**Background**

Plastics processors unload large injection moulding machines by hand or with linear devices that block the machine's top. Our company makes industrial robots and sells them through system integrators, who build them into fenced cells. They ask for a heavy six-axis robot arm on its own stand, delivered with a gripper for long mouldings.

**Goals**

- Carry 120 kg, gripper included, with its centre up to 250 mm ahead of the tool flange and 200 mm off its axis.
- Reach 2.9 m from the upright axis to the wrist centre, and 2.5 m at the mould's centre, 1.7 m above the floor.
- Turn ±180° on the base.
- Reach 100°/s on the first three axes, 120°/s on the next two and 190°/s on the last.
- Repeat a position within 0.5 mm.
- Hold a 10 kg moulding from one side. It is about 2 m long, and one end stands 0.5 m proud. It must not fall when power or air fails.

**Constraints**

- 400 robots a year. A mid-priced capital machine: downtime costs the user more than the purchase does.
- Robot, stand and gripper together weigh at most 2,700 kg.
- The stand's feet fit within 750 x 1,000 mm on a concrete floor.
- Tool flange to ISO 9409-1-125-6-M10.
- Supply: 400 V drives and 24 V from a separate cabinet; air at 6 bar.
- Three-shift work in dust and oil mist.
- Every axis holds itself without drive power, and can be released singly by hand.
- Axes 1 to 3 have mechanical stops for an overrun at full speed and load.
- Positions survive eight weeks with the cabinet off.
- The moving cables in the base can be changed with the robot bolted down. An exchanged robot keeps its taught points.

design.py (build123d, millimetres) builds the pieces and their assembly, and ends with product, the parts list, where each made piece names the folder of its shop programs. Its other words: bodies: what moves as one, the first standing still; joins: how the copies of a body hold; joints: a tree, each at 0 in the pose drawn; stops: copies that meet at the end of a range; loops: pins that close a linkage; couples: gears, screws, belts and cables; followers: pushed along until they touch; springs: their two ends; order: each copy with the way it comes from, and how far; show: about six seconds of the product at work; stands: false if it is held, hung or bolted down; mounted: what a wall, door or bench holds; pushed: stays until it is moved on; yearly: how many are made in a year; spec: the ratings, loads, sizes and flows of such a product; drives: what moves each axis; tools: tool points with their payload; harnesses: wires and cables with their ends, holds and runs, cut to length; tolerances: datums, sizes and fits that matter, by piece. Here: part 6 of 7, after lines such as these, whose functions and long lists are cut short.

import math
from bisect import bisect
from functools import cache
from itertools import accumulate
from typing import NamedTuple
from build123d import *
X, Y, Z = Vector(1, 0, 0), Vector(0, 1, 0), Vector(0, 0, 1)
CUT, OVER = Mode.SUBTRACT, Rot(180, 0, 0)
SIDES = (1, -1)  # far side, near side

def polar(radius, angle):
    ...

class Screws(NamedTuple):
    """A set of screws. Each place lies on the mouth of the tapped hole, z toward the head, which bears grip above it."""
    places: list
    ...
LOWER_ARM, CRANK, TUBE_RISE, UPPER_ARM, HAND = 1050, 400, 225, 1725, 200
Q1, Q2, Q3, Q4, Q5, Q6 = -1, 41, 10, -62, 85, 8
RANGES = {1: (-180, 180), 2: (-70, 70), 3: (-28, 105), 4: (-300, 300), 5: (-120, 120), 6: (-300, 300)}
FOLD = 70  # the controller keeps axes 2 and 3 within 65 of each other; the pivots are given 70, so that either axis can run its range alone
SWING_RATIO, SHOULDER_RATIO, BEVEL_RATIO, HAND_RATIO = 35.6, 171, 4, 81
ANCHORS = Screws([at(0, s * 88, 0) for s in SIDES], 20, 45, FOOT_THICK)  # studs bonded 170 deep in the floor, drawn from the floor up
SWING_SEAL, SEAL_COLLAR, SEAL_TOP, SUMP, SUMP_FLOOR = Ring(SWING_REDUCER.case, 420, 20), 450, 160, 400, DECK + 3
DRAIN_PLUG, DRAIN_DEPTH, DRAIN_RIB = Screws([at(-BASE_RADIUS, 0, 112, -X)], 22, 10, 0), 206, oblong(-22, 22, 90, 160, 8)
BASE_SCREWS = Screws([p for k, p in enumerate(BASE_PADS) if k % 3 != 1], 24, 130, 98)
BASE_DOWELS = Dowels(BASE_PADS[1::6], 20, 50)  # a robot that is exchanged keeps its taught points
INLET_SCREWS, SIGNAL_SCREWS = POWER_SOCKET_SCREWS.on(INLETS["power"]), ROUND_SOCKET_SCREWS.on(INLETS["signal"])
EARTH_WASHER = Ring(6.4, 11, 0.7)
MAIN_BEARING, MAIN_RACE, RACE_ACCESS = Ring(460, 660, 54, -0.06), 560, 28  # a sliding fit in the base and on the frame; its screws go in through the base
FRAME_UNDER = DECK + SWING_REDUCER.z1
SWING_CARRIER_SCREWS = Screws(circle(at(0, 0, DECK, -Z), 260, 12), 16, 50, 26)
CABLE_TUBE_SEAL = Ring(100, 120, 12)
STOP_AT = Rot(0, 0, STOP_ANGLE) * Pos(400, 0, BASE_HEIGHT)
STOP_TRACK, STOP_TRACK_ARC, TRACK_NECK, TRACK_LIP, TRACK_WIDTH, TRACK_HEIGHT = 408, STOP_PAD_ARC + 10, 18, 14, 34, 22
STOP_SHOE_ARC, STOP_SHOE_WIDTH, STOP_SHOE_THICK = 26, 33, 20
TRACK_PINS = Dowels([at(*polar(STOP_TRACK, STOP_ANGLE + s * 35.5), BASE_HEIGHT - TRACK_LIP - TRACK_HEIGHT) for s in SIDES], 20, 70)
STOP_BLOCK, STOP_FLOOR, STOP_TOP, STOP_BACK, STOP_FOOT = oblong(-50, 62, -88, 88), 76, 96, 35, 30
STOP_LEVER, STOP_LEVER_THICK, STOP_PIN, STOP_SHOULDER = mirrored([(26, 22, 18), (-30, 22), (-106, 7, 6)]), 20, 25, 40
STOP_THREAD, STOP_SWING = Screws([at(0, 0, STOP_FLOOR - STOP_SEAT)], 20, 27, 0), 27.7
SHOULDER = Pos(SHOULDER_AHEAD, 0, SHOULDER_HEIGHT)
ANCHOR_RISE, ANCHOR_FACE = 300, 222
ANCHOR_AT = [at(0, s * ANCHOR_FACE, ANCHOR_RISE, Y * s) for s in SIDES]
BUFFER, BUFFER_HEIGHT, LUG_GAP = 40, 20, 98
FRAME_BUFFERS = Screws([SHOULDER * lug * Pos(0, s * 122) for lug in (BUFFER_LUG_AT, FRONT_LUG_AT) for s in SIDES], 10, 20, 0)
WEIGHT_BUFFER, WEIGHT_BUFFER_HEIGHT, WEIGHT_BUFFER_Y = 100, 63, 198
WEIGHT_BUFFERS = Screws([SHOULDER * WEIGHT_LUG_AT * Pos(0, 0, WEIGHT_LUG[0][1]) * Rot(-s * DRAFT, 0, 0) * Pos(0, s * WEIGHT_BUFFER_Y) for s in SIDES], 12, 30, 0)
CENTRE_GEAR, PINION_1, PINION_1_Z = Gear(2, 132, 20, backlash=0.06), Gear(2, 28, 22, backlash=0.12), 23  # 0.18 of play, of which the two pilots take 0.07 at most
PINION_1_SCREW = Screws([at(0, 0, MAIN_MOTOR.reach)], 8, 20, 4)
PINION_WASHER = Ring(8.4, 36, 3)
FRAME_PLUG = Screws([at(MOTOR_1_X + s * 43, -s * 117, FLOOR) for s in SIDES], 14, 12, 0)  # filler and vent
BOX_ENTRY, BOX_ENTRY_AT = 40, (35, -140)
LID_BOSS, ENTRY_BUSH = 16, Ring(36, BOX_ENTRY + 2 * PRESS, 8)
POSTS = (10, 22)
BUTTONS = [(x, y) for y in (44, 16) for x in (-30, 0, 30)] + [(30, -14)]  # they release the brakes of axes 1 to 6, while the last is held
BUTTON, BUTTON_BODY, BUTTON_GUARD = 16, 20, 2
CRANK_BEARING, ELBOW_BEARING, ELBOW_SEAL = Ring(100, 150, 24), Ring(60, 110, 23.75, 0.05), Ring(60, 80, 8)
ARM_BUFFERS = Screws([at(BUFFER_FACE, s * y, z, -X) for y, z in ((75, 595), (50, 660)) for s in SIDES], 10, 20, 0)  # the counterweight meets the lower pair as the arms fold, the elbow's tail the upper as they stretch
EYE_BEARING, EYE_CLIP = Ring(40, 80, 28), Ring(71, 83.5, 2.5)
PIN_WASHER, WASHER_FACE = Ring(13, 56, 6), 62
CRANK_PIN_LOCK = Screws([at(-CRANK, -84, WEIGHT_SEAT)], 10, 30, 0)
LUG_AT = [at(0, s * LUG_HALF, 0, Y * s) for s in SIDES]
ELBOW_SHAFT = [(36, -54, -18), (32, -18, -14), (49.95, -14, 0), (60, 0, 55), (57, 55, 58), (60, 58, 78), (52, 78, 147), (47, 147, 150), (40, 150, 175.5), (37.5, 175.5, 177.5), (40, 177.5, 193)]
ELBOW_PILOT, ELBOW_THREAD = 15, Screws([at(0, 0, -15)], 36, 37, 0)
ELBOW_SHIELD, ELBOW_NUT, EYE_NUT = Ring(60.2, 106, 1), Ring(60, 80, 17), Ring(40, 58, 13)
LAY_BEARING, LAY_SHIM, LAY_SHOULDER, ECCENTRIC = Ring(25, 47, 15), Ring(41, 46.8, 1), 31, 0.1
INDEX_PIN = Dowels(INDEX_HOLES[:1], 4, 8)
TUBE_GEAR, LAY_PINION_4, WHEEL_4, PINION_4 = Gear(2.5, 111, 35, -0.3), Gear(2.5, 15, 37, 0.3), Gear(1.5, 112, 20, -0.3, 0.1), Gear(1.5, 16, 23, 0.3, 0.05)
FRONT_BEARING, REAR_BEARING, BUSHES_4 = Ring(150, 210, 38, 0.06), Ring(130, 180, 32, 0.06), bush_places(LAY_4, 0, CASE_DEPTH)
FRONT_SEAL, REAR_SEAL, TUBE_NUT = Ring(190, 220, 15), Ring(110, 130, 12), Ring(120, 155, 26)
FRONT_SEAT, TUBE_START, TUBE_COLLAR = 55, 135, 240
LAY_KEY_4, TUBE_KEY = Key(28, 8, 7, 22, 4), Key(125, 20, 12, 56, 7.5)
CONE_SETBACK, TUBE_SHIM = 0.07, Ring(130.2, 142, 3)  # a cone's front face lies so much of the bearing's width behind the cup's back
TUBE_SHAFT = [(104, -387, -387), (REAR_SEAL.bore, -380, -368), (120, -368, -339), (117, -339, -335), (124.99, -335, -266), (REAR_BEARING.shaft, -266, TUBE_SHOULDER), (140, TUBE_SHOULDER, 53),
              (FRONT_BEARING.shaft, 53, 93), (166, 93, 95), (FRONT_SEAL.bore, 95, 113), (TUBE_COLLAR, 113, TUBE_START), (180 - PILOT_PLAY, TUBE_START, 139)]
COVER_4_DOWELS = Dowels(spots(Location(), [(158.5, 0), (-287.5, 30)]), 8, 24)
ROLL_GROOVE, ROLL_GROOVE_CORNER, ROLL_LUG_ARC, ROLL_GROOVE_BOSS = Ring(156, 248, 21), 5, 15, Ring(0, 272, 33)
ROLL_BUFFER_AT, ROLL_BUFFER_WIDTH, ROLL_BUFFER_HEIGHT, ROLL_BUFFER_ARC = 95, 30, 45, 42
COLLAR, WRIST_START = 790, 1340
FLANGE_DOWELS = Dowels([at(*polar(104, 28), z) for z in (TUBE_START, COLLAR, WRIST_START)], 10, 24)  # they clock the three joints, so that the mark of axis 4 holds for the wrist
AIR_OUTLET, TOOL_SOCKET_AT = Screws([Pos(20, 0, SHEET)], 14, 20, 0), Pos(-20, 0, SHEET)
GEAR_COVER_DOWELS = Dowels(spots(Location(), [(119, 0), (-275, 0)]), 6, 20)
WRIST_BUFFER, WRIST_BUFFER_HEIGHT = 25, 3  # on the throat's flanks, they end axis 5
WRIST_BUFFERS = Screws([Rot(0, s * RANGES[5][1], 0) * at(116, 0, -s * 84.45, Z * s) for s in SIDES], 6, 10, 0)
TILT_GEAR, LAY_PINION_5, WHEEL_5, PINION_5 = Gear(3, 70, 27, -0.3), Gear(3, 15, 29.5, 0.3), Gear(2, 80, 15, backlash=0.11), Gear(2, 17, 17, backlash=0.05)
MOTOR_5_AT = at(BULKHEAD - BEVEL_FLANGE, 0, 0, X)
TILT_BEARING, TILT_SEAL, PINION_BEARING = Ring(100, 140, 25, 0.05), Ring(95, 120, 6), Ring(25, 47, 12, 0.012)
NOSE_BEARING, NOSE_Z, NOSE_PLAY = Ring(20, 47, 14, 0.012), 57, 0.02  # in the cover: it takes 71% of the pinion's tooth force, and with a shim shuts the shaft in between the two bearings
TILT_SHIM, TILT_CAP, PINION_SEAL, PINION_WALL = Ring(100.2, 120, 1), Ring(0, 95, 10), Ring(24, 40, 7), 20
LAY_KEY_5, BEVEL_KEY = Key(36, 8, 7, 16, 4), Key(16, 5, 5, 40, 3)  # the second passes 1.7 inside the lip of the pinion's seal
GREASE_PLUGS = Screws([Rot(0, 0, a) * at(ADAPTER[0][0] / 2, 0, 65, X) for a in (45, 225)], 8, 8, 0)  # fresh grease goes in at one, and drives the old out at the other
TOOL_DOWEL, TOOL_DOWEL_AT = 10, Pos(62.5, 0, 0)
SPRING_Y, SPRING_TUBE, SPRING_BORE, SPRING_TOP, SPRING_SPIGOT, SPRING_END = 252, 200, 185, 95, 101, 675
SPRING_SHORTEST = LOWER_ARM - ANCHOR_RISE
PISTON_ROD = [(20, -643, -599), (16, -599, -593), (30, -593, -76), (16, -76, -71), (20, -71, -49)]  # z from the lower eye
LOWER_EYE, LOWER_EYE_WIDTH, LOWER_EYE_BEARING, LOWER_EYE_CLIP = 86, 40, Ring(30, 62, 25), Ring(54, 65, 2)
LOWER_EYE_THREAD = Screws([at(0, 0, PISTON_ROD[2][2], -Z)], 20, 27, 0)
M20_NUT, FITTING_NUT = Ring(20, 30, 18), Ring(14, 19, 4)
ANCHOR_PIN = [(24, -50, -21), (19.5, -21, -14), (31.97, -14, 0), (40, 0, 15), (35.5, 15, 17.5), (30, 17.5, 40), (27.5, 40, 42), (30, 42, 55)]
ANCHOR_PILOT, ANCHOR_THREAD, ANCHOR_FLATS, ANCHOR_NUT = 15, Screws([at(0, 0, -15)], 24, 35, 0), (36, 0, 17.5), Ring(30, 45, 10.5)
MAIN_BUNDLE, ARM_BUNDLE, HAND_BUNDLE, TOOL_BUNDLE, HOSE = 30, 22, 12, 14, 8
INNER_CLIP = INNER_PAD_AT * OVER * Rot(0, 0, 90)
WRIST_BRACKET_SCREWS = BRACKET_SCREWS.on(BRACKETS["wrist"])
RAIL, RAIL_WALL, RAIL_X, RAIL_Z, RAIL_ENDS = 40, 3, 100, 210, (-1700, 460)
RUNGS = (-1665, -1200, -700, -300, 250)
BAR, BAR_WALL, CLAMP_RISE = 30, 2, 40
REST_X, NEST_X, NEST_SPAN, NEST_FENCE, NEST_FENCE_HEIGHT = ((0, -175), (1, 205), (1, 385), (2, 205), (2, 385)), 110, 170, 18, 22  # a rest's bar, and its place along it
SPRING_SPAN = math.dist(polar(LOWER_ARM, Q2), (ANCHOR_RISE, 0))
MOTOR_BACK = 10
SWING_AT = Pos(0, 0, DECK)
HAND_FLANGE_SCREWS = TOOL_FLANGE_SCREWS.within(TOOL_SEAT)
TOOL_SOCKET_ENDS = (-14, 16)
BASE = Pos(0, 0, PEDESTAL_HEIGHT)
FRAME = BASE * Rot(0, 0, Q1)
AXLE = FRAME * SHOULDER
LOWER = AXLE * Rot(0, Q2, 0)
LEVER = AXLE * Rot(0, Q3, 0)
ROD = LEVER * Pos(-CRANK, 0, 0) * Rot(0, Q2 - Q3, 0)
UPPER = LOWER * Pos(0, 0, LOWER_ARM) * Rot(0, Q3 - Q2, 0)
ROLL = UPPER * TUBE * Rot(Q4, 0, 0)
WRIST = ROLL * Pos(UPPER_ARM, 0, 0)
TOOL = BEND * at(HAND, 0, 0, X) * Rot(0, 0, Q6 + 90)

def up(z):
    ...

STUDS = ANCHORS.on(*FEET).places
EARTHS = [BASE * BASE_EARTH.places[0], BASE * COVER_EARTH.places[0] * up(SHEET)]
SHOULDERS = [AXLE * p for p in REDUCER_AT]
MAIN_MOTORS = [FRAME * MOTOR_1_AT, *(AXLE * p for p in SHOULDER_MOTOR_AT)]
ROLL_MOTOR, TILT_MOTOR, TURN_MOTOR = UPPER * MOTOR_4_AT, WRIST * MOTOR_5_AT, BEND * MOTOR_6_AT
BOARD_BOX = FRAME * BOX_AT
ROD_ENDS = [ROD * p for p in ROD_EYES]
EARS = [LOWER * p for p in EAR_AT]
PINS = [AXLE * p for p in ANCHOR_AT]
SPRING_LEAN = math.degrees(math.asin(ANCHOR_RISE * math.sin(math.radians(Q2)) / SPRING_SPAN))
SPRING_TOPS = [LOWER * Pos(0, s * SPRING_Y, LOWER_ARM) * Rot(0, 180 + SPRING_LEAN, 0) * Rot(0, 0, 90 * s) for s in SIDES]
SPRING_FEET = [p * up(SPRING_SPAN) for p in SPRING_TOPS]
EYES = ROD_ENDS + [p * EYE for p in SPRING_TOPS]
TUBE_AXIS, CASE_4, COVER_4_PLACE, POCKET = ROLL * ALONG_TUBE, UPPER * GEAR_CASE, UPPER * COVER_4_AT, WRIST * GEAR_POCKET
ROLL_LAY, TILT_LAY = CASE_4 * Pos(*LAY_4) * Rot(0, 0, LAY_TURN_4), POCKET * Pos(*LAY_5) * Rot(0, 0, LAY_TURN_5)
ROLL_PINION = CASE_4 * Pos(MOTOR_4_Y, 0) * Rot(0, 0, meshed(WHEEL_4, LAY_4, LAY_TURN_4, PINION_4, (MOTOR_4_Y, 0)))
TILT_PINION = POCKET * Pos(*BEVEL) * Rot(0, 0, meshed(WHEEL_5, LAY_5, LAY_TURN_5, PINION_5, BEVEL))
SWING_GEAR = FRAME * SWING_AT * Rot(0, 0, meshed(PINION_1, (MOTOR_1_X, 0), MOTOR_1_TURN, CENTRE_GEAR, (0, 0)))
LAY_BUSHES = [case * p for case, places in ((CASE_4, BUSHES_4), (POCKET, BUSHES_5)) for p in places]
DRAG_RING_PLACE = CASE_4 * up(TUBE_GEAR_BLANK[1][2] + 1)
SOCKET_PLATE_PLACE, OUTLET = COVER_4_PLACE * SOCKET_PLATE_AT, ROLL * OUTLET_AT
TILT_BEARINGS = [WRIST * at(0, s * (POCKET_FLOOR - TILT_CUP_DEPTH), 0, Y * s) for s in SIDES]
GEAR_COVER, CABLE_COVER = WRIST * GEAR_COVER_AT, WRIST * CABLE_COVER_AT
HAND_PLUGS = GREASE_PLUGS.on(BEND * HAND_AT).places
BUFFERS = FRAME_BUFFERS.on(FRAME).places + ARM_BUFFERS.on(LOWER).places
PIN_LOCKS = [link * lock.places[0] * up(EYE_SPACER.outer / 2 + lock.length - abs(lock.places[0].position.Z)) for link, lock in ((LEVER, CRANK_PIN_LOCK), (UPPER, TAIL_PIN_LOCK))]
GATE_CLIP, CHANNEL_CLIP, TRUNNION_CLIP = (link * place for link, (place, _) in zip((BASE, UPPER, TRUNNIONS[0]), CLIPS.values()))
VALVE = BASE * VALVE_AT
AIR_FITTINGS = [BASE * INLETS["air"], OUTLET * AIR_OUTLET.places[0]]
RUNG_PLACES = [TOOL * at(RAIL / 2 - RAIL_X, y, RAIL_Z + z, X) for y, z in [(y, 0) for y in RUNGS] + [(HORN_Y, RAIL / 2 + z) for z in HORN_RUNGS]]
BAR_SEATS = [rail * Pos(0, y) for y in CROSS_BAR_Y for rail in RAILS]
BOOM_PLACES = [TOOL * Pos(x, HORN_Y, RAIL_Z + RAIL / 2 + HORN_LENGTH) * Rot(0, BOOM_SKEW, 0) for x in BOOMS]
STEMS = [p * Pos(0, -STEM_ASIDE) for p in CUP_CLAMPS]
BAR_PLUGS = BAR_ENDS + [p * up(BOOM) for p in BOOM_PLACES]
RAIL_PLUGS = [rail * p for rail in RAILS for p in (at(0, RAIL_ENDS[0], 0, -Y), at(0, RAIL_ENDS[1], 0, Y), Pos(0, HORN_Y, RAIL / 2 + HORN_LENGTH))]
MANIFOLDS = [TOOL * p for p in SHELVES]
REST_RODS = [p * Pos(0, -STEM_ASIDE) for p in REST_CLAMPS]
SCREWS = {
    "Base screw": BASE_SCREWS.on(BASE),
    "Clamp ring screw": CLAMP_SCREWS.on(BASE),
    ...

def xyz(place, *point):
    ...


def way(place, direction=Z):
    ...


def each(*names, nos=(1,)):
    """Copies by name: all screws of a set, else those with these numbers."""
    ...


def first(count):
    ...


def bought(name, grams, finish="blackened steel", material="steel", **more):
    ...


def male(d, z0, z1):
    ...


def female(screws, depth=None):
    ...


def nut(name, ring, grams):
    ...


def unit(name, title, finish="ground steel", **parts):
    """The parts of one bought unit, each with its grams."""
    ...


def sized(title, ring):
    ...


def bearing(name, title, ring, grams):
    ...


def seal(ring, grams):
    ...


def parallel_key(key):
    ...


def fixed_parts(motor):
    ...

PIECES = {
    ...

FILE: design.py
    **unit("Bevel gearbox", f"spiral bevel gearbox {BEVEL_RATIO}:1, hollow output {BEVEL_KEY.shaft}", case=3400, pinion=150, wheel=750),
    **bearing("Main bearing", "sealed crossed roller slewing bearing", MAIN_BEARING, 67000),
    **bearing("Crank bearing", "ball bearing 6020-2RS", CRANK_BEARING, 1250),
    **bearing("Eye bearing", "sealed spherical roller bearing BS2-2208-2RS", EYE_BEARING, 570),
    **bearing("Anchor bearing", "sealed spherical roller bearing BS2-2206-2RS", LOWER_EYE_BEARING, 340),
    **bearing("Elbow bearing", "taper roller bearing 30212", ELBOW_BEARING, 880),
    **bearing("Front bearing", "taper roller bearing 32930", FRONT_BEARING, 3900),
    **bearing("Rear bearing", "taper roller bearing 32926", REAR_BEARING, 2400),
    **bearing("Lay bearing", "taper roller bearing 32005", LAY_BEARING, 115),
    **bearing("Tilt bearing", "taper roller bearing 32920", TILT_BEARING, 1150),
    **bearing("Pinion bearing", "ball bearing 6005 C3", PINION_BEARING, 80),
    **bearing("Nose bearing", "ball bearing 6204", NOSE_BEARING, 110),
    "Rod bush": bought("wrapped composite bush 30 x 34 x 30", 45, "tin-plated steel", "mild steel strip with sintered bronze and PTFE lining"),
    "Cable tube seal": seal(CABLE_TUBE_SEAL, 80),
    "Swing seal": seal(SWING_SEAL, 950),
    "Elbow seal": seal(ELBOW_SEAL, 39),
    "Front seal": seal(FRONT_SEAL, 300),
    "Rear seal": seal(REAR_SEAL, 90),
    "Tilt seal": seal(TILT_SEAL, 40),
    "Pinion seal": seal(PINION_SEAL, 10),
    "Sealing cap": bought(f"sealing end cap {TILT_CAP.outer} x {TILT_CAP.width}, nbr on steel", 45, "black rubber", "rubber NBR"),
    "Entry bush": bought(f"cable grommet bush for a {BOX_ENTRY} mm hole, bore {ENTRY_BUSH.bore}, ribbed", 3, "black plastic", "PA6"),
    "Lay shim": bought(sized("shim ring", LAY_SHIM) + ", picked for the preload", 3, "steel"),
    "Tube shim": bought(sized("shim ring", TUBE_SHIM) + ", picked for the preload", 60, "steel"),
    "Tilt shim": bought("shim ring DIN 988 100 x 120 x 1, picked for the preload", 27, "steel"),
    **{name: {"bought": f"ISO2338 {dowels.d}x{dowels.length}"} for name, dowels in (("Elbow cover dowel", COVER_4_DOWELS), ("Gear cover dowel", GEAR_COVER_DOWELS),
                                                                                     ("Base dowel", BASE_DOWELS), ("Index pin", INDEX_PIN), ("Track pin", TRACK_PINS), ("Flange dowel", FLANGE_DOWELS))},
    "Air valve": bought("pneumatic solenoid valve 3/2, G1/8, 24 V DC 3 W, open at rest, with two push-in fittings 8 and a diode in its plug", 140, "aluminium", "aluminium"),
    "Elbow shield": bought("sheet steel sealing ring for bearing 30212", 45, "zinc steel"),
    "Eye circlip": bought("bore circlip DIN 472 80 x 2.5, groove 83.5 x 2.65", 24, material="spring steel", flexible=True),
    "Anchor circlip": bought("bore circlip DIN 472 62 x 2, groove 65 x 2.15", 12, material="spring steel", flexible=True),
    "Cap circlip": bought("bore circlip DIN 472 185 x 4, groove 190 x 4.15", 170, material="spring steel", flexible=True),
    "Anchor nut": nut("slotted lock nut KMFE 6, M30x1.5, with locking screw", ANCHOR_NUT, 58),
    "Eye nut": nut("slotted lock nut KMFE 8, M40x1.5, with locking screw", EYE_NUT, 110),
    "Elbow nut": nut("slotted lock nut KMFE 12, M60x2, with locking screw", ELBOW_NUT, 240),
    "Tube nut": nut("slotted lock nut KMFE 24, M120x2, with locking screw", TUBE_NUT, 1250),
    "Air fitting nut": nut("hex lock nut M14x1.5, 19 across flats, 4 high", FITTING_NUT, 5),
    "Piston nut": {"bought": "ISO4032 M20"},
    "Floor nut": {"bought": "ISO4032 M20"},
    "Floor stud": {"bought": f"ROD M{ANCHORS.d}x{ANCHORS.length}"},
    **{f"{name} nut": {"bought": f"ISO10511 M{SCREWS[name + ' screw'].d}"} for name in ("Bar clamp", "Socket", "Valve", "Cover earth")},
    "Pin lock screw": {"bought": f"ISO4026 M{CRANK_PIN_LOCK.d}x{CRANK_PIN_LOCK.length}"},
    "Grease plug": {"bought": f"ISO4026 M{GREASE_PLUGS.d}x{GREASE_PLUGS.length}"},
    "Tool dowel": {"bought": f"ISO2338 {TOOL_DOWEL}x24"},
    "Swing pinion washer": bought(sized("shaft end washer", PINION_WASHER), 23),
    "Pin washer": bought(sized("shaft end washer", PIN_WASHER), 110),
    "Roll wheel key": parallel_key(LAY_KEY_4),
    "Tube gear key": parallel_key(TUBE_KEY),
    "Tilt wheel key": parallel_key(LAY_KEY_5),
    "Tilt pinion key": parallel_key(BEVEL_KEY),
    "Stop pin": bought(f"shoulder screw {STOP_PIN} x {STOP_SHOULDER}, M{STOP_THREAD.d}, 12.9", 335, threads=male(STOP_THREAD.d, 0, -STOP_THREAD.length)),
    "Oil plug": bought("screw plug DIN908 M14x1.5, steel, hexagon socket 6, with sealing ring", 18, "zinc steel", threads=male(FRAME_PLUG.d, 0, -FRAME_PLUG.length)),

    "Drain plug": bought("taper screw plug DIN906 M22x1.5, steel, hexagon socket", 20, "zinc steel", threads=male(DRAIN_PLUG.d, 0, -DRAIN_PLUG.length)),
    "Buffer": bought(f"polyurethane stop buffer {BUFFER} x {BUFFER_HEIGHT}, stud M10", 70, "black rubber", "TPU", threads=male(ARM_BUFFERS.d, 0, -ARM_BUFFERS.length)),
    "Weight buffer": bought(f"cellular polyurethane stop buffer {WEIGHT_BUFFER} x {WEIGHT_BUFFER_HEIGHT}, 0.8 kJ and 50 kN, stud M12", 330, "black rubber", "TPU",
                            threads=male(WEIGHT_BUFFERS.d, 0, -WEIGHT_BUFFERS.length)),
    "Wrist buffer": bought(f"polyurethane stop pad {WRIST_BUFFER} x {WRIST_BUFFER_HEIGHT}, stud M6", 5, "black rubber", "TPU", threads=male(WRIST_BUFFERS.d, 0, -WRIST_BUFFERS.length)),
    "Release button": bought(f"sealed push button {BUTTON} mm with guard ring, for board mounting, one make contact, 24 V DC 4 A", 12, "black plastic", "PA6"),
    **{name: bought(f"brass board spacer {height} high, M3 stud and M3 hole 7 deep", height / 5, "brass", "brass", threads=male(3, 0, -6) + female(Screws([up(height)], 3, 0, 0), 7))
       for name, height in zip(("Short standoff", "Long standoff"), POSTS)},
    **{name: bought(f"lined cable clamp for a bundle of {size}, one M6 screw", size, "zinc steel") for name, size in (("Gate clip", MAIN_BUNDLE), ("Channel clip", ARM_BUNDLE), ("Fork clip", HAND_BUNDLE),
                                                                                                                     ("Trunnion clip", HAND_BUNDLE), ("Hose clip", TOOL_BUNDLE), ("Inner clip", TOOL_BUNDLE))},
    "Power socket": bought("heavy-duty modular bulkhead socket size 24 B, leading earth contact, 12 crimp contacts 830 V 40 A for 6 mm2 and 20 of 500 V 16 A", 420, "grey paint", "aluminium"),
    "Signal socket": bought("M23 flange socket, 12 pins, flange 26 square, holes on 19.8", 70, "nickel", "brass"),
    "Elbow power socket": bought("round flange socket, shell 23, 12 crimp contacts 500 V 13 A, earth contacts leading", 70, "nickel", "brass"),
    "Elbow signal socket": bought("M23 flange socket, 17 pins, flange 26 square, holes on 19.8", 70, "nickel", "brass"),
    "Tool socket": bought("M12 bulkhead feed-through, 4 pins, thread M14x1.5", 25, "nickel", "brass", threads=male(AIR_OUTLET.d, 0, TOOL_SOCKET_ENDS[0])),
    "Air fitting": bought("push-in bulkhead union M14x1.5, 8 mm tube, 10 bar", 45, "nickel", "brass", threads=male(AIR_OUTLET.d, 0, -AIR_OUTLET.length)),
    "Rest pad": bought("rest pad 50 x 44 for gripper rods, acetal", 95, "white plastic", "acetal (POM)"),
    "Rest clamp": bought("cross clamp 30 / 16 with its screws, aluminium", 150, "aluminium", "aluminium"),
    "Manifold": bought("vacuum manifold block with three push-in fittings for hose 6", 310, "aluminium", "aluminium"),
    "Bar clamp half": bought("half of a tube clamp 30, aluminium", 70, "aluminium", "aluminium"),
    "Boom clamp": bought("swivel cross clamp 30 / 30 with its screws, aluminium", 190, "aluminium", "aluminium"),
    "Cup clamp": bought("cross clamp 30 / 16 with its screws, aluminium", 150, "aluminium", "aluminium"),
    "Cup stem": bought("bellows suction cup 60 mm, 95 N, on a stem 16 with push-in port and flow check valve", 65, "aluminium", "aluminium"),
    "Suction cup": bought("bellows suction cup 60 mm, 95 N, on a stem 16 with push-in port and flow check valve", 19, "black rubber", "rubber NBR"),
    "Bar plug": bought(f"ribbed end plug for round tube {BAR} x {BAR_WALL}", 4, "grey plastic", "HDPE"),
    "Rail plug": bought(f"ribbed end plug for square tube {RAIL} x {RAIL_WALL}", 9, "grey plastic", "HDPE"),
    "Earth washer": bought(sized("serrated lock washer DIN 6798,", EARTH_WASHER), 0.4, "zinc steel"),
    "Ejector": bought("vacuum ejector 6 bar with non-return valve, 24 V vent valve closed at rest, vacuum switch and manifold of six ports", 480, "aluminium", "aluminium"),
    **{name: {"bought": f"ISO4762 M{screws.d}x{screws.length}"} for name, screws in SCREWS.items()},
    "Base screw": bought(f"socket cap screw M24 x {BASE_SCREWS.length}, 12.9", 610, threads=male(BASE_SCREWS.d, 60 - BASE_SCREWS.length, -BASE_SCREWS.length)),
}
PAINTED_OVER = ("Shoulder reducer case", "Elbow shield", "Elbow nut", "Eye nut", "Eye circlip", "Anchor nut", "Anchor circlip", "Cap circlip", "Hand reducer case", "Plate 2 screw", "Plate 3 screw",
                "Motor 1 screw", "Motor 2 screw", "Motor 3 screw", "Motor 4 screw", "Elbow cover screw", "Counterweight screw", "Extender screw", "Wrist screw", "Gear cover screw", "Cable cover screw",
                "Arm tube screw", "Head 1 screw", "Head 2 screw")
THREADS = {
    "Swing reducer carrier": female(SWING_CARRIER_SCREWS.within(SWING_AT)),
    "Hand reducer carrier": female(HAND_FLANGE_SCREWS),
    "Main motor rotor": female(PINION_1_SCREW),
    "Tilt motor case": female(WRIST_BRACKET_SCREWS.within(MOTOR_5_AT), MOTOR_BACK),
    "Frame": female(ANCHOR_THREAD.on(*(SHOULDER * p for p in ANCHOR_AT))),
    "Anchor pin": male(*ANCHOR_PIN[0]) + male(*ANCHOR_PIN[-1]),
    "Elbow housing": female(ELBOW_THREAD.on(*LUG_AT)),
    "Elbow shaft": male(*ELBOW_SHAFT[0]) + male(*ELBOW_SHAFT[5]) + male(*ELBOW_SHAFT[-1]),
    "Tube shaft": male(*TUBE_SHAFT[2]),
    "Rod eye": female(LOWER_EYE_THREAD),
    "Piston rod": male(*PISTON_ROD[0]) + male(*PISTON_ROD[-1]),
}

TWO, THREE, CUPS, RESTS = first(2), first(3), first(len(STEMS)), first(len(REST_RODS))
FRAME_BUFFER_NOS, BUTTON_NOS = first(len(FRAME_BUFFERS.places)), first(len(BUTTONS))
ARM_BUFFER_NOS = first(len(BUFFERS))[len(FRAME_BUFFER_NOS):]
SHOULDER_OUTPUT = ("Shoulder reducer carrier", "Shoulder reducer face O-ring", "Shoulder reducer rim O-ring")
BODIES = {
    "base": each("Base"),
    "stop lever": each("Stop lever"),
    "frame": each("Frame", "Main bearing inner ring", "Main bearing screw", "Swing reducer case", "Swing case screw", "Cable tube", "Motor 1 screw", "Motor 2 screw", "Motor 3 screw", "Case 2 screw", "Case 3 screw",
                  "Plate 2 screw", "Plate 3 screw", "Board box", "Box lid", "Measurement board", "Brake board", "Board box screw", "Board screw", "Lid screw", "Cable bracket", "Frame bracket screw",
                  "Swing reducer pilot O-ring", "Lid gasket", "Harness arm", "Harness arm screw") + each("Buffer", nos=FRAME_BUFFER_NOS) + each("Release button", nos=BUTTON_NOS)
    + each("Shoulder reducer case", "Shoulder reducer pilot O-ring", "Motor plate", "Entry bush", "Anchor pin", "Anchor bearing inner ring", "Anchor nut", "Weight buffer", nos=TWO)
    + each(*fixed_parts("Main"), "Main motor O-ring", nos=THREE) + each("Short standoff", "Long standoff", nos=first(4)) + each("Oil plug", nos=first(6)),
    "centre gear": each("Swing reducer centre gear"),
    "rotor 1": each("Main motor rotor", "Main motor key", "Swing pinion", "Swing pinion washer", "Swing pinion screw"),
    **{f"rotor {k}": each("Main motor rotor", "Main motor key", nos=[k]) + each("Shoulder reducer input", nos=[k - 1]) for k in (2, 3)},
    "lower arm": each("Lower arm", *SHOULDER_OUTPUT, "Lower arm screw", "Throat bracket screw") + each("Cable bracket", nos=[2]) + each("Buffer", nos=ARM_BUFFER_NOS)
    + each("Crank bearing outer ring", "Elbow bearing outer ring", "Elbow seal", nos=TWO),
    "crank": each("Crank", "Crank screw", "Counterweight", "Counterweight screw", "Crank pin", "Pin lock screw", "Eye bearing inner ring", "Rod spacer", "Pin washer", "Crank pin screw") + each(*SHOULDER_OUTPUT, nos=[2])
    + each("Crank bearing inner ring", nos=TWO),
    "rod": each("Parallel rod") + each("Eye bearing outer ring", "Eye circlip", nos=TWO),
    **{f"spring case {k}": each("Spring head", "Spring tube", "Spring cap", "Cap circlip", "Rod bush", "Balancing spring", "Inner spring", f"Head {k} screw", nos=[k]) + each("Eye bearing outer ring", "Eye circlip", nos=[k + 2]) for k in TWO},
    **{f"piston {k}": each("Piston", "Piston rod", "Piston nut", "Rod eye", "Anchor bearing outer ring", "Anchor circlip", nos=[k]) for k in TWO},
    "upper arm": each("Elbow housing", "Elbow cover", "Elbow cover screw", "Tail pin", *fixed_parts("Roll"), "Roll motor O-ring", "Motor 4 screw", "Front bearing outer ring", "Rear bearing outer ring",
                      "Front seal", "Rear seal", "Channel clip", "Channel clip screw", "Rear bracket screw", "Lay shim", "Tail pin screw",
                      "Socket plate", "Socket plate screw", "Elbow power socket", "Elbow signal socket", "Elbow socket screw")
    + each("Elbow shaft", "Elbow bearing inner ring", "Elbow shield", "Elbow nut", "Eye nut", "Lay bearing outer ring", "Lay bush", "Index pin", "Elbow cover dowel", nos=TWO) + each("Cable bracket", nos=[3])
    + each("Eye bearing inner ring", nos=(2, 3, 4)) + each("Pin lock screw", "Rod spacer", "Pin washer", nos=[2]) + each("Oil plug", nos=(7, 8)),
    "rotor 4": each("Roll motor rotor", "Roll pinion"),
    "lay shaft 4": each("Roll lay shaft", "Roll wheel", "Roll wheel key") + each("Lay bearing inner ring", nos=TWO),
    "tube": each("Tube shaft", "Tube gear", "Tube gear key", "Tube shim", "Tube nut", "Front bearing inner ring", "Rear bearing inner ring", "Arm tube", "Arm tube screw", "Extender", "Extender screw", "Hose clip screw", "Inner clip", "Inner clip screw",
                 "Wrist fork", "Wrist screw", "Gear cover", "Gear cover screw", "Cable cover", "Cable cover screw", *fixed_parts("Tilt"), "Tilt motor O-ring", "Motor 5 screw", "Bevel gearbox case",
                 "Wrist cable bracket", "Wrist bracket screw", "Pinion bearing outer ring", "Nose bearing outer ring", "Pinion seal", "Wrist gasket", "Outlet plate", "Outlet plate screw", "Tool socket", "Fork clip screw")
    + each("Lay bush", "Index pin", "Lay bearing outer ring", nos=(3, 4)) + each("Air fitting nut", nos=(2, 3))
    + each("Tilt bearing outer ring", "Tilt seal", "Wrist buffer", "Gear cover dowel", "Fork clip", nos=TWO) + each("Hose clip", "Flange dowel", nos=THREE) + each("Air fitting", nos=[2]) + each("Lay shim", nos=(2, 3)) + each("Oil plug", nos=[9]),
    "drag ring": each("Drag ring", "Roll buffer"),
    "rotor 5": each("Tilt motor rotor", "Tilt motor key", "Bevel gearbox pinion"),
    "bevel shaft": each("Bevel gearbox wheel", "Tilt pinion", "Tilt pinion key", "Pinion bearing inner ring", "Nose bearing inner ring"),
    "lay shaft 5": each("Tilt lay shaft", "Tilt wheel", "Tilt wheel key") + each("Lay bearing inner ring", nos=(3, 4)),
    "hand": each("Tilt housing", "Trunnion", "Trunnion screw", "Tilt gear", "Tilt gear screw", *fixed_parts("Turn"), "Turn motor O-ring", "Motor 6 screw", "Motor adapter", "Hand reducer case", "Hand reducer screw")
    + each("Hand reducer pilot O-ring", "Sealing cap", "Tilt shim", "Trunnion clip", "Trunnion clip screw") + each("Tilt bearing inner ring", "Grease plug", nos=TWO),
    "rotor 6": each("Turn motor rotor", "Turn motor key", "Hand reducer input"),
    "flange": each("Hand reducer carrier", "Tool flange", "Tool flange screw", "Tool dowel", "Tool screw", "Gripper foot", "Gripper post", "Gripper saddle", "Front bar", "Bar clamp screw", "Ejector", "Ejector screw")
    + each("Gripper rail", "Gripper horn", "Gripper boom", "Boom clamp", nos=TWO) + each("Cross bar", nos=THREE) + each("Gripper rung", nos=first(len(RUNG_PLACES)))
    + each("Bar clamp half", "Bar clamp nut", nos=first(2 * len(BAR_SEATS))) + each("Cup clamp", "Cup stem", "Suction cup", nos=CUPS)
    + each("Gripper gusset", "Manifold shelf", "Manifold", nos=TWO) + each("Gripper web", "Nest block", "Manifold screw", "Rest screw") + each("Rest clamp", "Rest rod", nos=RESTS) + each("Rest pad", nos=RESTS[:-2])
    + each("Bar plug", nos=first(len(BAR_PLUGS))) + each("Rail plug", nos=first(len(RAIL_PLUGS))),
}


def joined(how, host, *names, nos=(1,)):
    return [[copy, host, how] for copy in each(*names, nos=nos)]


JOINS = [
    *joined("weld", "Pedestal top-1", "Pedestal leg", nos=first(4)), *joined("weld", "Pedestal top-1", "Side panel", nos=TWO), *joined("weld", "Pedestal top-1", "End panel", "Service panel"),
    *([f"Pedestal foot-{k}", f"Pedestal leg-{k}", "weld"] for k in first(4)),
    *(join for panel, legs in (("Side panel-1", (2, 4)), ("Side panel-2", (1, 3)), ("End panel-1", (1, 2)), ("Service panel-1", (3, 4))) for join in joined("weld", panel, "Pedestal leg", nos=legs)),
    ["Pan hatch-1", "Hatch rim-1", "weld"], *joined("press", "Base-1", "Track pin", nos=TWO),
    *joined("press", "Base-1", "Cable tube seal", "Swing seal"), *joined("press", "Frame-1", "Cable tube"), ["Entry bush-1", "Board box-1", "press"], ["Entry bush-2", "Frame-1", "press"],
    *joined("press", "Elbow housing-1", "Elbow cover dowel", nos=TWO), *joined("press", "Wrist fork-1", "Gear cover dowel", nos=TWO), *joined("press", "Tilt gear-1", "Sealing cap"),
    *joined("press", "Lower arm-1", "Crank bearing outer ring", "Elbow bearing outer ring", "Elbow seal", nos=TWO),
    *joined("press", "Crank-1", "Crank bearing inner ring", nos=TWO), *joined("press", "Pedestal top-1", "Base dowel", nos=TWO), *joined("solder", "Brake board-1", "Release button", nos=BUTTON_NOS),
    *joined("press", "Parallel rod-1", "Eye bearing outer ring", nos=TWO),
    *(join for k in TWO for join in ([f"Spring tube-{k}", f"Spring head-{k}", "weld"], [f"Rod bush-{k}", f"Spring cap-{k}", "press"],
                                     [f"Eye bearing outer ring-{k + 2}", f"Spring head-{k}", "press"], [f"Anchor bearing outer ring-{k}", f"Rod eye-{k}", "press"])),
    *joined("press", "Elbow housing-1", "Front bearing outer ring", "Rear bearing outer ring", "Front seal"),
    *(join for k, host in enumerate(each("Elbow housing", "Elbow cover", "Wrist fork", "Gear cover"), 1) for join in ([f"Index pin-{k}", host, "press"], [f"Lay bearing outer ring-{k}", f"Lay bush-{k}", "press"])),
    *joined("press", "Elbow cover-1", "Rear seal"), ["Roll buffer-1", "Drag ring-1", "press"], *joined("press", "Roll motor rotor-1", "Roll pinion"),
    *joined("press", "Roll lay shaft-1", "Roll wheel"), *joined("press", "Roll lay shaft-1", "Lay bearing inner ring", nos=TWO),
    *joined("press", "Tube shaft-1", "Front bearing inner ring", "Rear bearing inner ring"),
    *([f"Flange dowel-{k}", host, "press"] for k, host in enumerate(each("Tube shaft", "Arm tube", "Extender"), 1)),
    *joined("press", "Wrist fork-1", "Pinion bearing outer ring", "Pinion seal"), *joined("press", "Wrist fork-1", "Tilt bearing outer ring", "Tilt seal", nos=TWO),
    *joined("press", "Tilt pinion-1", "Pinion bearing inner ring", "Nose bearing inner ring"), *joined("press", "Tilt lay shaft-1", "Tilt wheel"), *joined("press", "Tilt lay shaft-1", "Lay bearing inner ring", nos=(3, 4)),
    ["Tilt bearing inner ring-1", "Trunnion-1", "press"], ["Tilt bearing inner ring-2", "Tilt gear-1", "press"], *joined("press", "Tool flange-1", "Tool dowel"),
    *joined("weld", "Gripper post-1", "Gripper foot", "Gripper saddle"), *joined("weld", "Gripper saddle-1", "Gripper rail", nos=TWO),
    *(join for k in TWO for join in [[f"Gripper horn-{k}", f"Gripper rail-{k}", "weld"], *joined("weld", f"Gripper rail-{k}", "Gripper rung", nos=first(len(RUNGS))),
                                     *joined("weld", f"Gripper horn-{k}", "Gripper rung", nos=first(len(RUNG_PLACES))[len(RUNGS):])]),
    *joined("weld", f"Gripper rung-{len(RUNG_PLACES)}", "Gripper boom", nos=TWO),
    *([f"Bar clamp half-{k + 1}", f"Cross bar-{k // 2 % 3 + 1}", "clamp"] for k in range(2 * len(BAR_SEATS))),
    *joined("clamp", "Front bar-1", "Boom clamp", "Cup clamp", nos=TWO), *([f"Boom clamp-{k}", f"Gripper boom-{k}", "clamp"] for k in TWO),
    *([f"Cup clamp-{k}", f"Cross bar-{(k - 1) // 2}", "clamp"] for k in CUPS[2:]), *([f"Cup clamp-{k}", f"Cup stem-{k}", "clamp"] for k in CUPS),
    *([f"Gripper gusset-{k}", f"Gripper {tube}-{k}", "weld"] for k in TWO for tube in ("rail", "horn")), *joined("weld", "Gripper web-1", "Gripper rail", nos=TWO),
    *joined("weld", "Manifold shelf-1", "Gripper horn", nos=TWO), *joined("weld", "Manifold shelf-2", "Gripper rail", nos=TWO),
    *([f"Rest clamp-{k}", held, "clamp"] for k, bar in zip(RESTS, ["Front bar-1", *each("Cross bar", nos=[bar for bar, _ in REST_X[1:]] + [3, 3])]) for held in (bar, f"Rest rod-{k}")),
    *([f"Bar plug-{k}", tube, "press"] for k, tube in enumerate(each("Front bar", nos=(1, 1)) + each("Cross bar", nos=(1, 1, 2, 2, 3, 3)) + each("Gripper boom", nos=TWO), 1)),
    *([f"Rail plug-{3 * (k - 1) + j}", f"Gripper {tube}-{k}", "press"] for k in TWO for j, tube in enumerate(("rail", "rail", "horn"), 1)),
]


def hinge(name, on, moves, place, axis=Z, **more):
    return {"name": name, "type": "hinge", "on": on, "moves": moves, "at": xyz(place), "axis": way(place, axis), **more}


def axis(number, on, moves, place, direction, **more):
    drawn = (Q1, Q2, Q3, Q4, Q5, Q6)[number - 1]
    return hinge(f"axis {number}", on, moves, place, direction, range=[end - drawn for end in RANGES[number]], **more)


SPRING_LONGEST = math.dist(polar(LOWER_ARM, RANGES[2][1]), (ANCHOR_RISE, 0))
SPRING_SWING = math.degrees(math.asin(polar(ANCHOR_RISE, RANGES[2][1])[1] / SPRING_LONGEST))
DRAG_SWING = 180 - (ROLL_BUFFER_ARC + ROLL_LUG_ARC) / 2
JOINTS = [
    axis(1, "base", "frame", FRAME * up(FRAME_UNDER), Z),
    axis(2, "frame", "lower arm", AXLE, Y, after={"axis 3": -Q3}),
    axis(3, "frame", "crank", AXLE, Y),
    hinge("elbow", "lower arm", "upper arm", UPPER, Y, range=[Q2 - Q3 - FOLD, Q2 - Q3 + FOLD]),
    hinge("rod", "crank", "rod", ROD, Y, range=[Q3 - Q2 - FOLD, Q3 - Q2 + FOLD]),
    axis(4, "upper arm", "tube", ROLL, X),
    axis(5, "tube", "hand", WRIST, Y),
    axis(6, "hand", "flange", TOOL, Z),
    hinge("stop lever", "base", "stop lever", BASE * STOP_AT * up(STOP_FLOOR), range=[-STOP_SWING, STOP_SWING]),
    hinge("drag ring", "tube", "drag ring", DRAG_RING_PLACE * OVER, range=[Q4 - DRAG_SWING, Q4 + DRAG_SWING]),
    *(hinge(name, on, name, place) for name, on, place in (
        ("centre gear", "frame", SWING_GEAR), ("rotor 1", "frame", MAIN_MOTORS[0] * OVER), ("rotor 2", "frame", MAIN_MOTORS[1] * OVER), ("rotor 3", "frame", MAIN_MOTORS[2]),
        ("lay shaft 4", "upper arm", ROLL_LAY * OVER), ("rotor 4", "upper arm", ROLL_PINION * OVER),
        ("lay shaft 5", "tube", TILT_LAY * OVER), ("bevel shaft", "tube", TILT_PINION * OVER), ("rotor 5", "tube", TILT_MOTOR), ("rotor 6", "hand", TURN_MOTOR))),
    *(hinge(f"spring case {k}", "lower arm", f"spring case {k}", LOWER * Pos(0, s * SPRING_Y, LOWER_ARM), Y, range=[-SPRING_SWING - SPRING_LEAN, SPRING_SWING - SPRING_LEAN]) for k, s in zip(TWO, SIDES)),
    *({**hinge(f"piston {k}", f"spring case {k}", f"piston {k}", p), "type": "slide", "range": [SPRING_SHORTEST - SPRING_SPAN, SPRING_LONGEST - SPRING_SPAN]} for k, p in zip(TWO, SPRING_FEET)),
]
LOOPS = [{"between": ["rod", "upper arm"], "at": xyz(ROD_ENDS[1]), "axis": way(ROD, Y)}, *({"between": [f"piston {k}", "frame"], "at": xyz(p), "axis": way(AXLE, Y)} for k, p in zip(TWO, SPRING_FEET))]


def geared(follows, drive, ratio, *between, **more):
    return {"follows": follows, "drive": drive, "ratio": ratio, "between": list(between), **more}


COUPLES = [
    geared("centre gear", "axis 1", -SWING_RATIO, "Swing reducer centre gear-1", "Swing reducer carrier-1", unit=True),
    geared("rotor 1", "centre gear", -CENTRE_GEAR.teeth / PINION_1.teeth, "Swing pinion-1", "Swing reducer centre gear-1"),
    *(geared(f"rotor {k + 1}", f"axis {k + 1}", SHOULDER_RATIO, f"Shoulder reducer input-{k}", f"Shoulder reducer carrier-{k}", unit=True) for k in TWO),
    geared("lay shaft 4", "axis 4", -TUBE_GEAR.teeth / LAY_PINION_4.teeth, "Roll lay shaft-1", "Tube gear-1"),
    geared("rotor 4", "lay shaft 4", -WHEEL_4.teeth / PINION_4.teeth, "Roll pinion-1", "Roll wheel-1"),
    geared("lay shaft 5", "axis 5", -TILT_GEAR.teeth / LAY_PINION_5.teeth, "Tilt lay shaft-1", "Tilt gear-1"),
    geared("bevel shaft", "lay shaft 5", -WHEEL_5.teeth / PINION_5.teeth, "Tilt pinion-1", "Tilt wheel-1"),
    geared("rotor 5", "bevel shaft", -BEVEL_RATIO, "Bevel gearbox pinion-1", "Bevel gearbox wheel-1", unit=True),
    geared("rotor 6", "axis 6", HAND_RATIO, "Hand reducer input-1", "Hand reducer carrier-1", unit=True),
]
DRIVES = [{"joint": f"axis {number}", "by": each(f"{motor} motor stator", f"{motor} motor rotor", nos=[k]), "rated": rated, "peak": peak, "speed": speed, "brake": True}
          for number, (motor, k, rated, peak, speed) in enumerate([("Main", 1, 3100, 7800, 100), ("Main", 2, 5100, 12200, 100), ("Main", 3, 5100, 12200, 100),
                                                                   ("Roll", 1, 680, 1400, 120), ("Tilt", 1, 660, 1300, 120), ("Turn", 1, 320, 650, 190)], 1)]


def put(place, travel, *names, nos=(1,), direction=Z):
    """A step: the pieces, or a group, come in against the z of place."""
    return {"put": list(names) if names[0].startswith("@") else each(*names, nos=nos), "from": way(place, direction), "travel": travel}


def tighten(name, travel=None):
    return put(SCREWS[name].places[0], travel or SCREWS[name].length + 60, name)


def tighten_round(name, centre, travel=None):
    """Screws in a ring, which come in from the side."""
    screws = SCREWS[name]
    return [{"put": [copy], "path": [way(p, Z * (travel or screws.length + 10)), xyz(Pos((p.position - centre.position).normalized() * 400))]} for copy, p in zip(each(name), screws.places)]


def group(name, start, *steps):
    return {"group": name, "steps": [{"put": start}, *steps]}


def parts_of(name):
    return [piece for piece in PIECES if piece.startswith(name) and piece not in SCREWS]


def rings(name):
    return f"{name} bearing outer ring", f"{name} bearing inner ring"


def motor_group(number, name, k, place, *more):
    key = [put(place, 40, f"{name} motor key", nos=[k], direction=X)] if f"{name} motor key" in PIECES else []
    return group(f"motor {number}", each(*fixed_parts(name), f"{name} motor rotor", nos=[k]), put(place, 70, f"{name} motor O-ring", nos=[k]), *key, *more)


def shoulder_steps(k, output):
    place = SHOULDERS[k - 1]
    return [put(place, 320, *parts_of("Shoulder reducer"), nos=[k]), tighten(f"Case {k + 1} screw"), tighten(f"{output} screw"),
            put(place, 200, "Motor plate", nos=[k]), tighten(f"Plate {k + 1} screw"), put(place, 60, "Oil plug", nos=(2 * k + 1, 2 * k + 2)),
            motor_group(k + 1, "Main", k + 1, MAIN_MOTORS[k]), put(place, 200, f"@motor {k + 1}"), tighten(f"Motor {k + 1} screw", 200)]


def elbow_steps(k):
    return [put(EARS[k - 1], 260, name, nos=[k]) for name in ("Elbow shaft", "Elbow bearing inner ring", "Elbow shield", "Elbow nut")]


def rod_pin_steps(k, name):
    eye = ROD_ENDS[k - 1]
    return [put(eye, 400, f"{name} pin"), *(put(eye * OVER, 400, piece, nos=[k]) for piece in ("Rod spacer", "Pin washer")), tighten(f"{name} pin screw"), put(PIN_LOCKS[k - 1], 80, "Pin lock screw", nos=[k])]


def bush_steps(k):
    place, shim = LAY_BUSHES[k - 1], k % 2 == 0
    return [put(place, 120, "Index pin", nos=[k]),
            group(f"bush {k}", each("Lay bush", nos=[k]), *([put(place, 30, "Lay shim", nos=[k // 2])] if shim else []), put(place, 30, "Lay bearing outer ring", nos=[k])), put(place, 120, f"@bush {k}")]


def spring_steps(k):
    """A press holds the springs short while cap, circlip and eye go on; jack screws in the head then hold the unit at length until its nuts are on."""
    top, eye = SPRING_TOPS[k - 1], EYES[k + 1]
    return [group(f"piston {k}", each("Piston rod", nos=[k]), put(top * OVER, 80, "Piston", nos=[k]), put(top * OVER, 60, "Piston nut", nos=[k])),
            group(f"cap {k}", each("Spring cap", nos=[k]), put(top, 50, "Rod bush", nos=[k])),
            group(f"eye {k}", each("Rod eye", nos=[k]), put(eye, 60, *rings("Anchor"), nos=[k]), put(eye, 60, "Anchor circlip", nos=[k])),
            group(f"spring unit {k}", each("Spring head", nos=[k]), put(top, 60, "Spring tube", nos=[k]), put(eye, 130, *rings("Eye"), nos=[k + 2]), put(eye, 130, "Eye circlip", nos=[k + 2]),
                  put(top, 520, f"@piston {k}"), put(top, 600, "Balancing spring", "Inner spring", nos=[k]), put(top, 200, f"@cap {k}"), put(top, 200, "Cap circlip", nos=[k]), put(top, 60, f"@eye {k}")),
            put(eye, 300, f"@spring unit {k}"), put(eye, 120, "Eye nut", "Anchor nut", nos=[k]), tighten(f"Head {k} screw")]


UNDER, BACK = BASE * OVER, TUBE_AXIS * OVER
STUD_NOS, RUNG_NOS, CLAMP_NOS = first(len(STUDS)), first(len(RUNG_PLACES)), first(2 * len(BAR_SEATS))
# Screws are class 12.9. The slotted nuts are locked by their own screws; every other thread without a lock nut, and the cable tube, go in with locking and sealing compound.
# Roll pinion and tube shaft go in frozen, rear cone and tilt wheel go on warm, and so do the lay shafts' second cones (120 C), which the gears must pass first. Two guide pins in the swing reducer's carrier lead the frame down into seal and bearing.
# Cable clips and earth screws stand here before the harness, but are closed on it
ROBOT_STEPS = [
    group("frame", each("Frame"), put(UNDER, 120, "Cable tube"), put(UNDER, 220, *parts_of("Swing reducer")), tighten("Swing case screw", 160),
          {"put": each("Entry bush", nos=[2]), "path": [way(FRAME, Y * 200), way(FRAME, X * -300)]},
          put(FRAME, 850, "Cable bracket"), tighten("Frame bracket screw"), put(FRAME, 60, "Oil plug", nos=TWO), *(put(BUFFERS[k - 1], 700, "Buffer", nos=[k]) for k in FRAME_BUFFER_NOS),
          *(put(PINS[k - 1], 150, "Anchor pin", nos=[k]) for k in TWO), *(put(FRAME * p, 100, "Weight buffer", nos=[k]) for k, p in zip(TWO, WEIGHT_BUFFERS.places))),
    put(BASE, 100, "Cable tube seal", "Swing seal"), put(BASE, 60, "Drain plug", direction=-X), put(GATE_CLIP, 150, "Gate clip"), tighten("Gate clip screw", 150),
    put(BASE, 100, *rings("Main")), put(BASE, 100, "Clamp ring"), tighten("Clamp ring screw"), put(BASE, 250, "@frame"), tighten("Main bearing screw", 320), tighten("Swing carrier screw", 220),
    put(UNDER, 100, "Harness arm"), tighten("Harness arm screw"), put(UNDER, 150, "Earth washer"), tighten("Earth screw", 150),
    {**put(BASE, 100, "Stop shoe", direction=-X), "turn": {"at": xyz(BASE), "axis": way(BASE), "angle": (STOP_TRACK_ARC + STOP_SHOE_ARC) / 2}}, put(BASE, 100, "Track pin", nos=TWO),
    put(BASE, 100, "Stop block"), tighten("Stop block screw", 120), put(BASE, 60, "Stop lever"), put(BASE, 60, "Stop pin"),
    motor_group(1, "Main", 1, MAIN_MOTORS[0], put(MAIN_MOTORS[0], 50, "Swing pinion"), put(MAIN_MOTORS[0], 30, "Swing pinion washer"), tighten("Swing pinion screw")),
    put(FRAME, 200, "@motor 1"), tighten("Motor 1 screw", 200),
    group("rod", each("Parallel rod"), put(ROD_ENDS[0], 60, *rings("Eye"), nos=TWO), put(ROD_ENDS[0], 60, "Eye circlip", nos=TWO)),
    group("lower arm", each("Lower arm"), put(LOWER, 400, "Cable bracket", nos=[2]), tighten("Throat bracket screw", 400),
          put(BUFFERS[-1], 100, "Buffer", nos=ARM_BUFFER_NOS), *(put(EARS[k - 1], 80, name, nos=[k]) for k in TWO for name in ("Elbow seal", "Elbow bearing outer ring")),
          *(put(SHOULDERS[1], 200, *rings("Crank"), nos=[k]) for k in (2, 1)), put(SHOULDERS[1], 300, "Crank"), put(LEVER * Rot(0, -45, 0), 400, "@rod"), *rod_pin_steps(1, "Crank")),
    put(FRAME, 700, "@lower arm"),
    *shoulder_steps(1, "Lower arm"), *shoulder_steps(2, "Crank"),
    group("lay shaft 4", each("Roll lay shaft"), put(ROLL_LAY, 30, "Roll wheel key", direction=X), put(TUBE_AXIS, 60, "Roll wheel"), put(TUBE_AXIS, 40, "Lay bearing inner ring")),
    group("elbow cover", each("Elbow cover"), *bush_steps(2), put(BACK, 40, "Rear seal"), put(BACK, 60, "Oil plug", nos=(7, 8))),
    group("drag ring", each("Drag ring"), put(BACK, 40, "Roll buffer")),
    group("socket plate", each("Socket plate"), put(BACK, 60, "Elbow power socket", "Elbow signal socket"), tighten("Elbow socket screw")),
    motor_group(4, "Roll", 1, ROLL_MOTOR, put(ROLL_MOTOR, 60, "Roll pinion")),
    group("upper arm", each("Elbow housing"), put(CHANNEL_CLIP, 150, "Channel clip"), tighten("Channel clip screw", 150), put(TUBE_AXIS, 100, *rings("Front")), put(TUBE_AXIS, 40, "Front seal"),
          put(BACK, 250, "Rear bearing outer ring"), *bush_steps(1), put(TUBE_AXIS, 550, "Tube shaft"), put(BACK, 250, "Tube shim"), put(BACK, 250, "Rear bearing inner ring"),
          {"put": each("Tube gear key"), "path": [way(TUBE_AXIS, X * 15), way(BACK, Z * 200)]}, put(BACK, 250, "@lay shaft 4"), put(BACK, 250, "Tube gear"), put(BACK, 150, "@drag ring"), put(BACK, 150, "Tube nut"),
          put(BACK, 150, "Lay bearing inner ring", nos=[2]), put(BACK, 150, "Elbow cover dowel", nos=TWO), put(BACK, 150, "@elbow cover"), tighten("Elbow cover screw", 150),
          put(BACK, 100, "Cable bracket", nos=[3]), tighten("Rear bracket screw"), put(BACK, 150, "@socket plate"), tighten("Socket plate screw"),
          put(TUBE_AXIS, 450, "@motor 4"), tighten("Motor 4 screw", 350), put(TUBE_AXIS, 40, "Flange dowel"), put(TUBE_AXIS, 60, "Arm tube"), *tighten_round("Arm tube screw", TUBE_AXIS * up(TUBE_START))),
    put(LOWER, 400, "@upper arm"), *elbow_steps(1), *elbow_steps(2), *rod_pin_steps(2, "Tail"),
    {"put": each("Counterweight"), "path": [way(LEVER, Z * 20), way(LEVER, X * -500)]}, tighten("Counterweight screw"),
    *spring_steps(1), *spring_steps(2),
    put(BOARD_BOX, 200, "Board box"), tighten("Board box screw", 120), put(BOARD_BOX, 100, "Entry bush"), put(BOARD_BOX, 100, "Short standoff", nos=first(4)), put(BOARD_BOX, 100, "Measurement board"),
    put(BOARD_BOX, 100, "Long standoff", nos=first(4)), group("brake board", each("Brake board"), put(BOARD_BOX, 30, "Release button", nos=BUTTON_NOS)), put(BOARD_BOX, 100, "@brake board"), tighten("Board screw"),
    group("connector cover", each("Connector cover"), put(AIR_FITTINGS[0], 60, "Power socket", "Signal socket", "Air fitting"), tighten("Socket screw"), tighten("Signal socket screw"), put(AIR_FITTINGS[0] * OVER, 250, "Air fitting nut"),
          put(EARTHS[1], 250, "Earth washer", nos=[2]), tighten("Cover earth screw", 250), put(AIR_FITTINGS[0], 40, "Cover earth nut"),
          put(AIR_FITTINGS[0] * OVER, 250, "Socket nut", nos=first(len(INLET_SCREWS.places))), put(VALVE, 160, "Air valve"), tighten("Valve screw"), put(VALVE, 160, "Valve nut", nos=TWO)),
    put(AIR_FITTINGS[0], 320, "@connector cover"), tighten("Connector cover screw"),
    *({"put": each(name), "path": [way(ROLL * INNER_CLIP, Z * 30), way(ROLL, X * 120)]} for name in ("Inner clip", "Inner clip screw")),
    put(TUBE_AXIS, 40, "Flange dowel", nos=[2]), put(TUBE_AXIS, 100, "Extender"), *tighten_round("Extender screw", TUBE_AXIS * up(COLLAR)),
    motor_group(5, "Tilt", 1, TILT_MOTOR, put(BACK, 60, "Wrist cable bracket"), tighten("Wrist bracket screw")),
    motor_group(6, "Turn", 1, TURN_MOTOR, put(TOOL, 60, "Motor adapter"), tighten("Motor 6 screw", 180), put(TOOL, 60, *parts_of("Hand reducer")),
                *(put(p, 30, "Grease plug", nos=[k]) for k, p in zip(TWO, HAND_PLUGS))),
    group("tilt pinion", each("Tilt pinion"), put(POCKET * OVER, 150, *rings("Pinion")), put(TILT_PINION, 30, "Tilt pinion key", direction=X)),
    group("trunnion", each("Trunnion"), put(CABLE_COVER * OVER, 60, "Tilt shim"), put(CABLE_COVER * OVER, 60, "Tilt bearing inner ring")),
    group("tilt gear", each("Tilt gear"), put(POCKET * OVER, 60, "Tilt bearing inner ring", nos=[2])),

    group("lay shaft 5", each("Tilt lay shaft"), put(POCKET * OVER, 30, "Lay bearing inner ring", nos=[3])),
    group("wrist", each("Wrist fork"), *(put(TILT_BEARINGS[k - 1], 90, name, nos=[k]) for k in TWO for name in ("Tilt seal", "Tilt bearing outer ring")), put(POCKET, 70, "Pinion seal"), *bush_steps(3),
          *(put(WRIST * p, 300, "Wrist buffer", nos=[k]) for k, p in zip(TWO, WRIST_BUFFERS.places)),
          put(TUBE_AXIS, 260, "Tilt housing"), put(CABLE_COVER, 90, "@trunnion"), tighten("Trunnion screw"),
          put(CABLE_COVER, 60, "Fork clip", nos=TWO), tighten("Fork clip screw"), put(CABLE_COVER, 60, "Trunnion clip"), tighten("Trunnion clip screw"),
          put(POCKET, 90, "@lay shaft 5"), put(POCKET, 90, "@tilt gear"), tighten("Tilt gear screw"), put(POCKET, 40, "Sealing cap"),
          put(BACK, 260, *parts_of("Bevel gearbox")), put(BACK, 160, "@motor 5"), tighten("Motor 5 screw", 450),
          put(POCKET, 180, "@tilt pinion"), {"put": each("Tilt wheel key"), "path": [way(TILT_LAY, X * 10), way(POCKET, Z * 60)]}, put(POCKET, 50, "Tilt wheel"),
          put(POCKET, 30, "Lay bearing inner ring", nos=[4]), put(POCKET, 30, *rings("Nose")), put(POCKET, 30, "Lay shim", nos=[3]), put(POCKET, 60, "Gear cover dowel", nos=TWO),
          group("gear cover", each("Gear cover"), *bush_steps(4), put(POCKET, 40, "Oil plug", nos=[9])), put(POCKET, 60, "@gear cover"), tighten("Gear cover screw"),
          put(TOOL, 220, "@motor 6"), tighten("Hand reducer screw"), put(TOOL, 50, "Tool flange"), tighten("Tool flange screw"), put(TOOL, 40, "Tool dowel")),
    put(TUBE_AXIS, 40, "Flange dowel", nos=[3]), put(TUBE_AXIS, 400, "@wrist"), *tighten_round("Wrist screw", TUBE_AXIS * up(WRIST_START)),
    group("outlet plate", each("Outlet plate"), put(OUTLET, 40, "Air fitting", nos=[2]), put(OUTLET, 40, "Tool socket"), put(OUTLET * OVER, 40, "Air fitting nut", nos=(2, 3))),
    put(OUTLET, 80, "@outlet plate"), tighten("Outlet plate screw"), put(ROLL, 60, "Hose clip", nos=THREE), tighten("Hose clip screw"),
    put(BOARD_BOX, 100, "Lid gasket"), put(BOARD_BOX, 100, "Box lid"), tighten("Lid screw"), put(CABLE_COVER, 60, "Wrist gasket"), put(CABLE_COVER, 60, "Cable cover"), tighten("Cable cover screw"),
    put(UNDER, 60, "Base pan"), tighten("Pan screw"), group("hatch", each("Hatch rim"), put(BASE, 20, "Pan hatch")), put(UNDER, 60, "@hatch"), tighten("Hatch screw"),
]
ORDER = [
    group("pedestal", each("Pedestal top"), put(UNDER, 100, "Pedestal leg", nos=first(4)), put(UNDER, 900, "Side panel", nos=TWO), put(UNDER, 900, "End panel", "Service panel"),
          put(UNDER, 100, "Pedestal foot", nos=first(4)), put(BASE, 60, "Base dowel", nos=TWO)),
    {"put": each("Floor stud", nos=STUD_NOS)}, put(BASE, 100, "@pedestal"),
    *({"put": each("Floor nut", nos=nos), "path": [[0, 0, 50], [s * 200, 0, 0]]} for s, nos in zip(SIDES, (STUD_NOS[:4], STUD_NOS[4:]))),
    group("robot", each("Base"), *ROBOT_STEPS), put(BASE, 60, "@robot"), *tighten_round("Base screw", BASE, 225),
    group("gripper", each("Gripper foot"), *(put(TOOL, 60, name, nos=nos) for name, nos in (("Gripper post", [1]), ("Gripper saddle", [1]), ("Gripper rail", TWO), ("Gripper horn", TWO))),
          put(TOOL, 320, "Gripper rung", nos=RUNG_NOS), put(TOOL, 60, "Gripper web"), *(put(p, 60, "Manifold shelf", nos=[k]) for k, p in zip(TWO, MANIFOLDS)),
          *(put(TOOL, 60, "Gripper gusset", nos=[k], direction=X * s) for k, s in zip(TWO, SIDES)), put(BOOM_PLACES[0], 60, "Gripper boom", nos=TWO), put(TOOL, 60, "Ejector"), tighten("Ejector screw"),
          *(step for k, p in zip(TWO, MANIFOLDS) for step in (put(p, 60, "Manifold", nos=[k]), {**put(p, 100, "Manifold"), "put": each("Manifold screw")[2 * k - 2:2 * k]})),
          group("foot bar", each("Cross bar", nos=[3]), put(TOOL, 450, "Rest clamp", nos=RESTS[-1:], direction=X)),
          put(TOOL, 60, "Bar clamp half", nos=CLAMP_NOS[:len(BAR_SEATS)]), put(TOOL, 60, "Cross bar", nos=TWO), put(TOOL, 60, "@foot bar"), put(TOOL, 60, "Bar clamp half", nos=CLAMP_NOS[len(BAR_SEATS):]),
          tighten("Bar clamp screw"), put(TOOL * OVER, 80, "Bar clamp nut", nos=CLAMP_NOS), put(BOOM_PLACES[0], 200, "Boom clamp", nos=TWO), put(TOOL, 700, "Front bar", direction=X),
          put(TOOL, 300, "Rest clamp", direction=-X), put(TOOL, 300, "Rest clamp", nos=(2, 4, 6), direction=X),
          put(TOOL, 220, "Cup clamp", nos=CUPS[::2], direction=-X), put(TOOL, 220, "Cup clamp", nos=CUPS[1::2], direction=X), put(TOOL, 120, "Rest clamp", nos=(3, 5), direction=X),
          put(TOOL, 100, "Cup stem", "Suction cup", nos=CUPS), put(TOOL, 100, "Rest rod", nos=RESTS), put(TOOL, 60, "Rest pad", nos=RESTS[:-2]), put(TOOL, 60, "Nest block"), tighten("Rest screw"),
          *(put(p, 30, name, nos=[k]) for name, places in (("Bar plug", BAR_PLUGS), ("Rail plug", RAIL_PLUGS)) for k, p in enumerate(places, 1))),
    put(TOOL, 200, "@gripper"), *tighten_round("Tool screw", TOOL),
]

SHOW = [{"move": {f"axis {k}": angle for k, angle in enumerate(pose, 1)}, "seconds": seconds}
        for pose, seconds in (((0, -25, -22, 0, 0, 0), 1), ((75, -45, -15, 62, -85, -60), 1.6), ((75, 0, -8, 62, -125, -10), 1.2), ((20, -45, -20, 20, -40, 25), 1.3), ((0, 0, 0, 0, 0, 0), 1.4))]
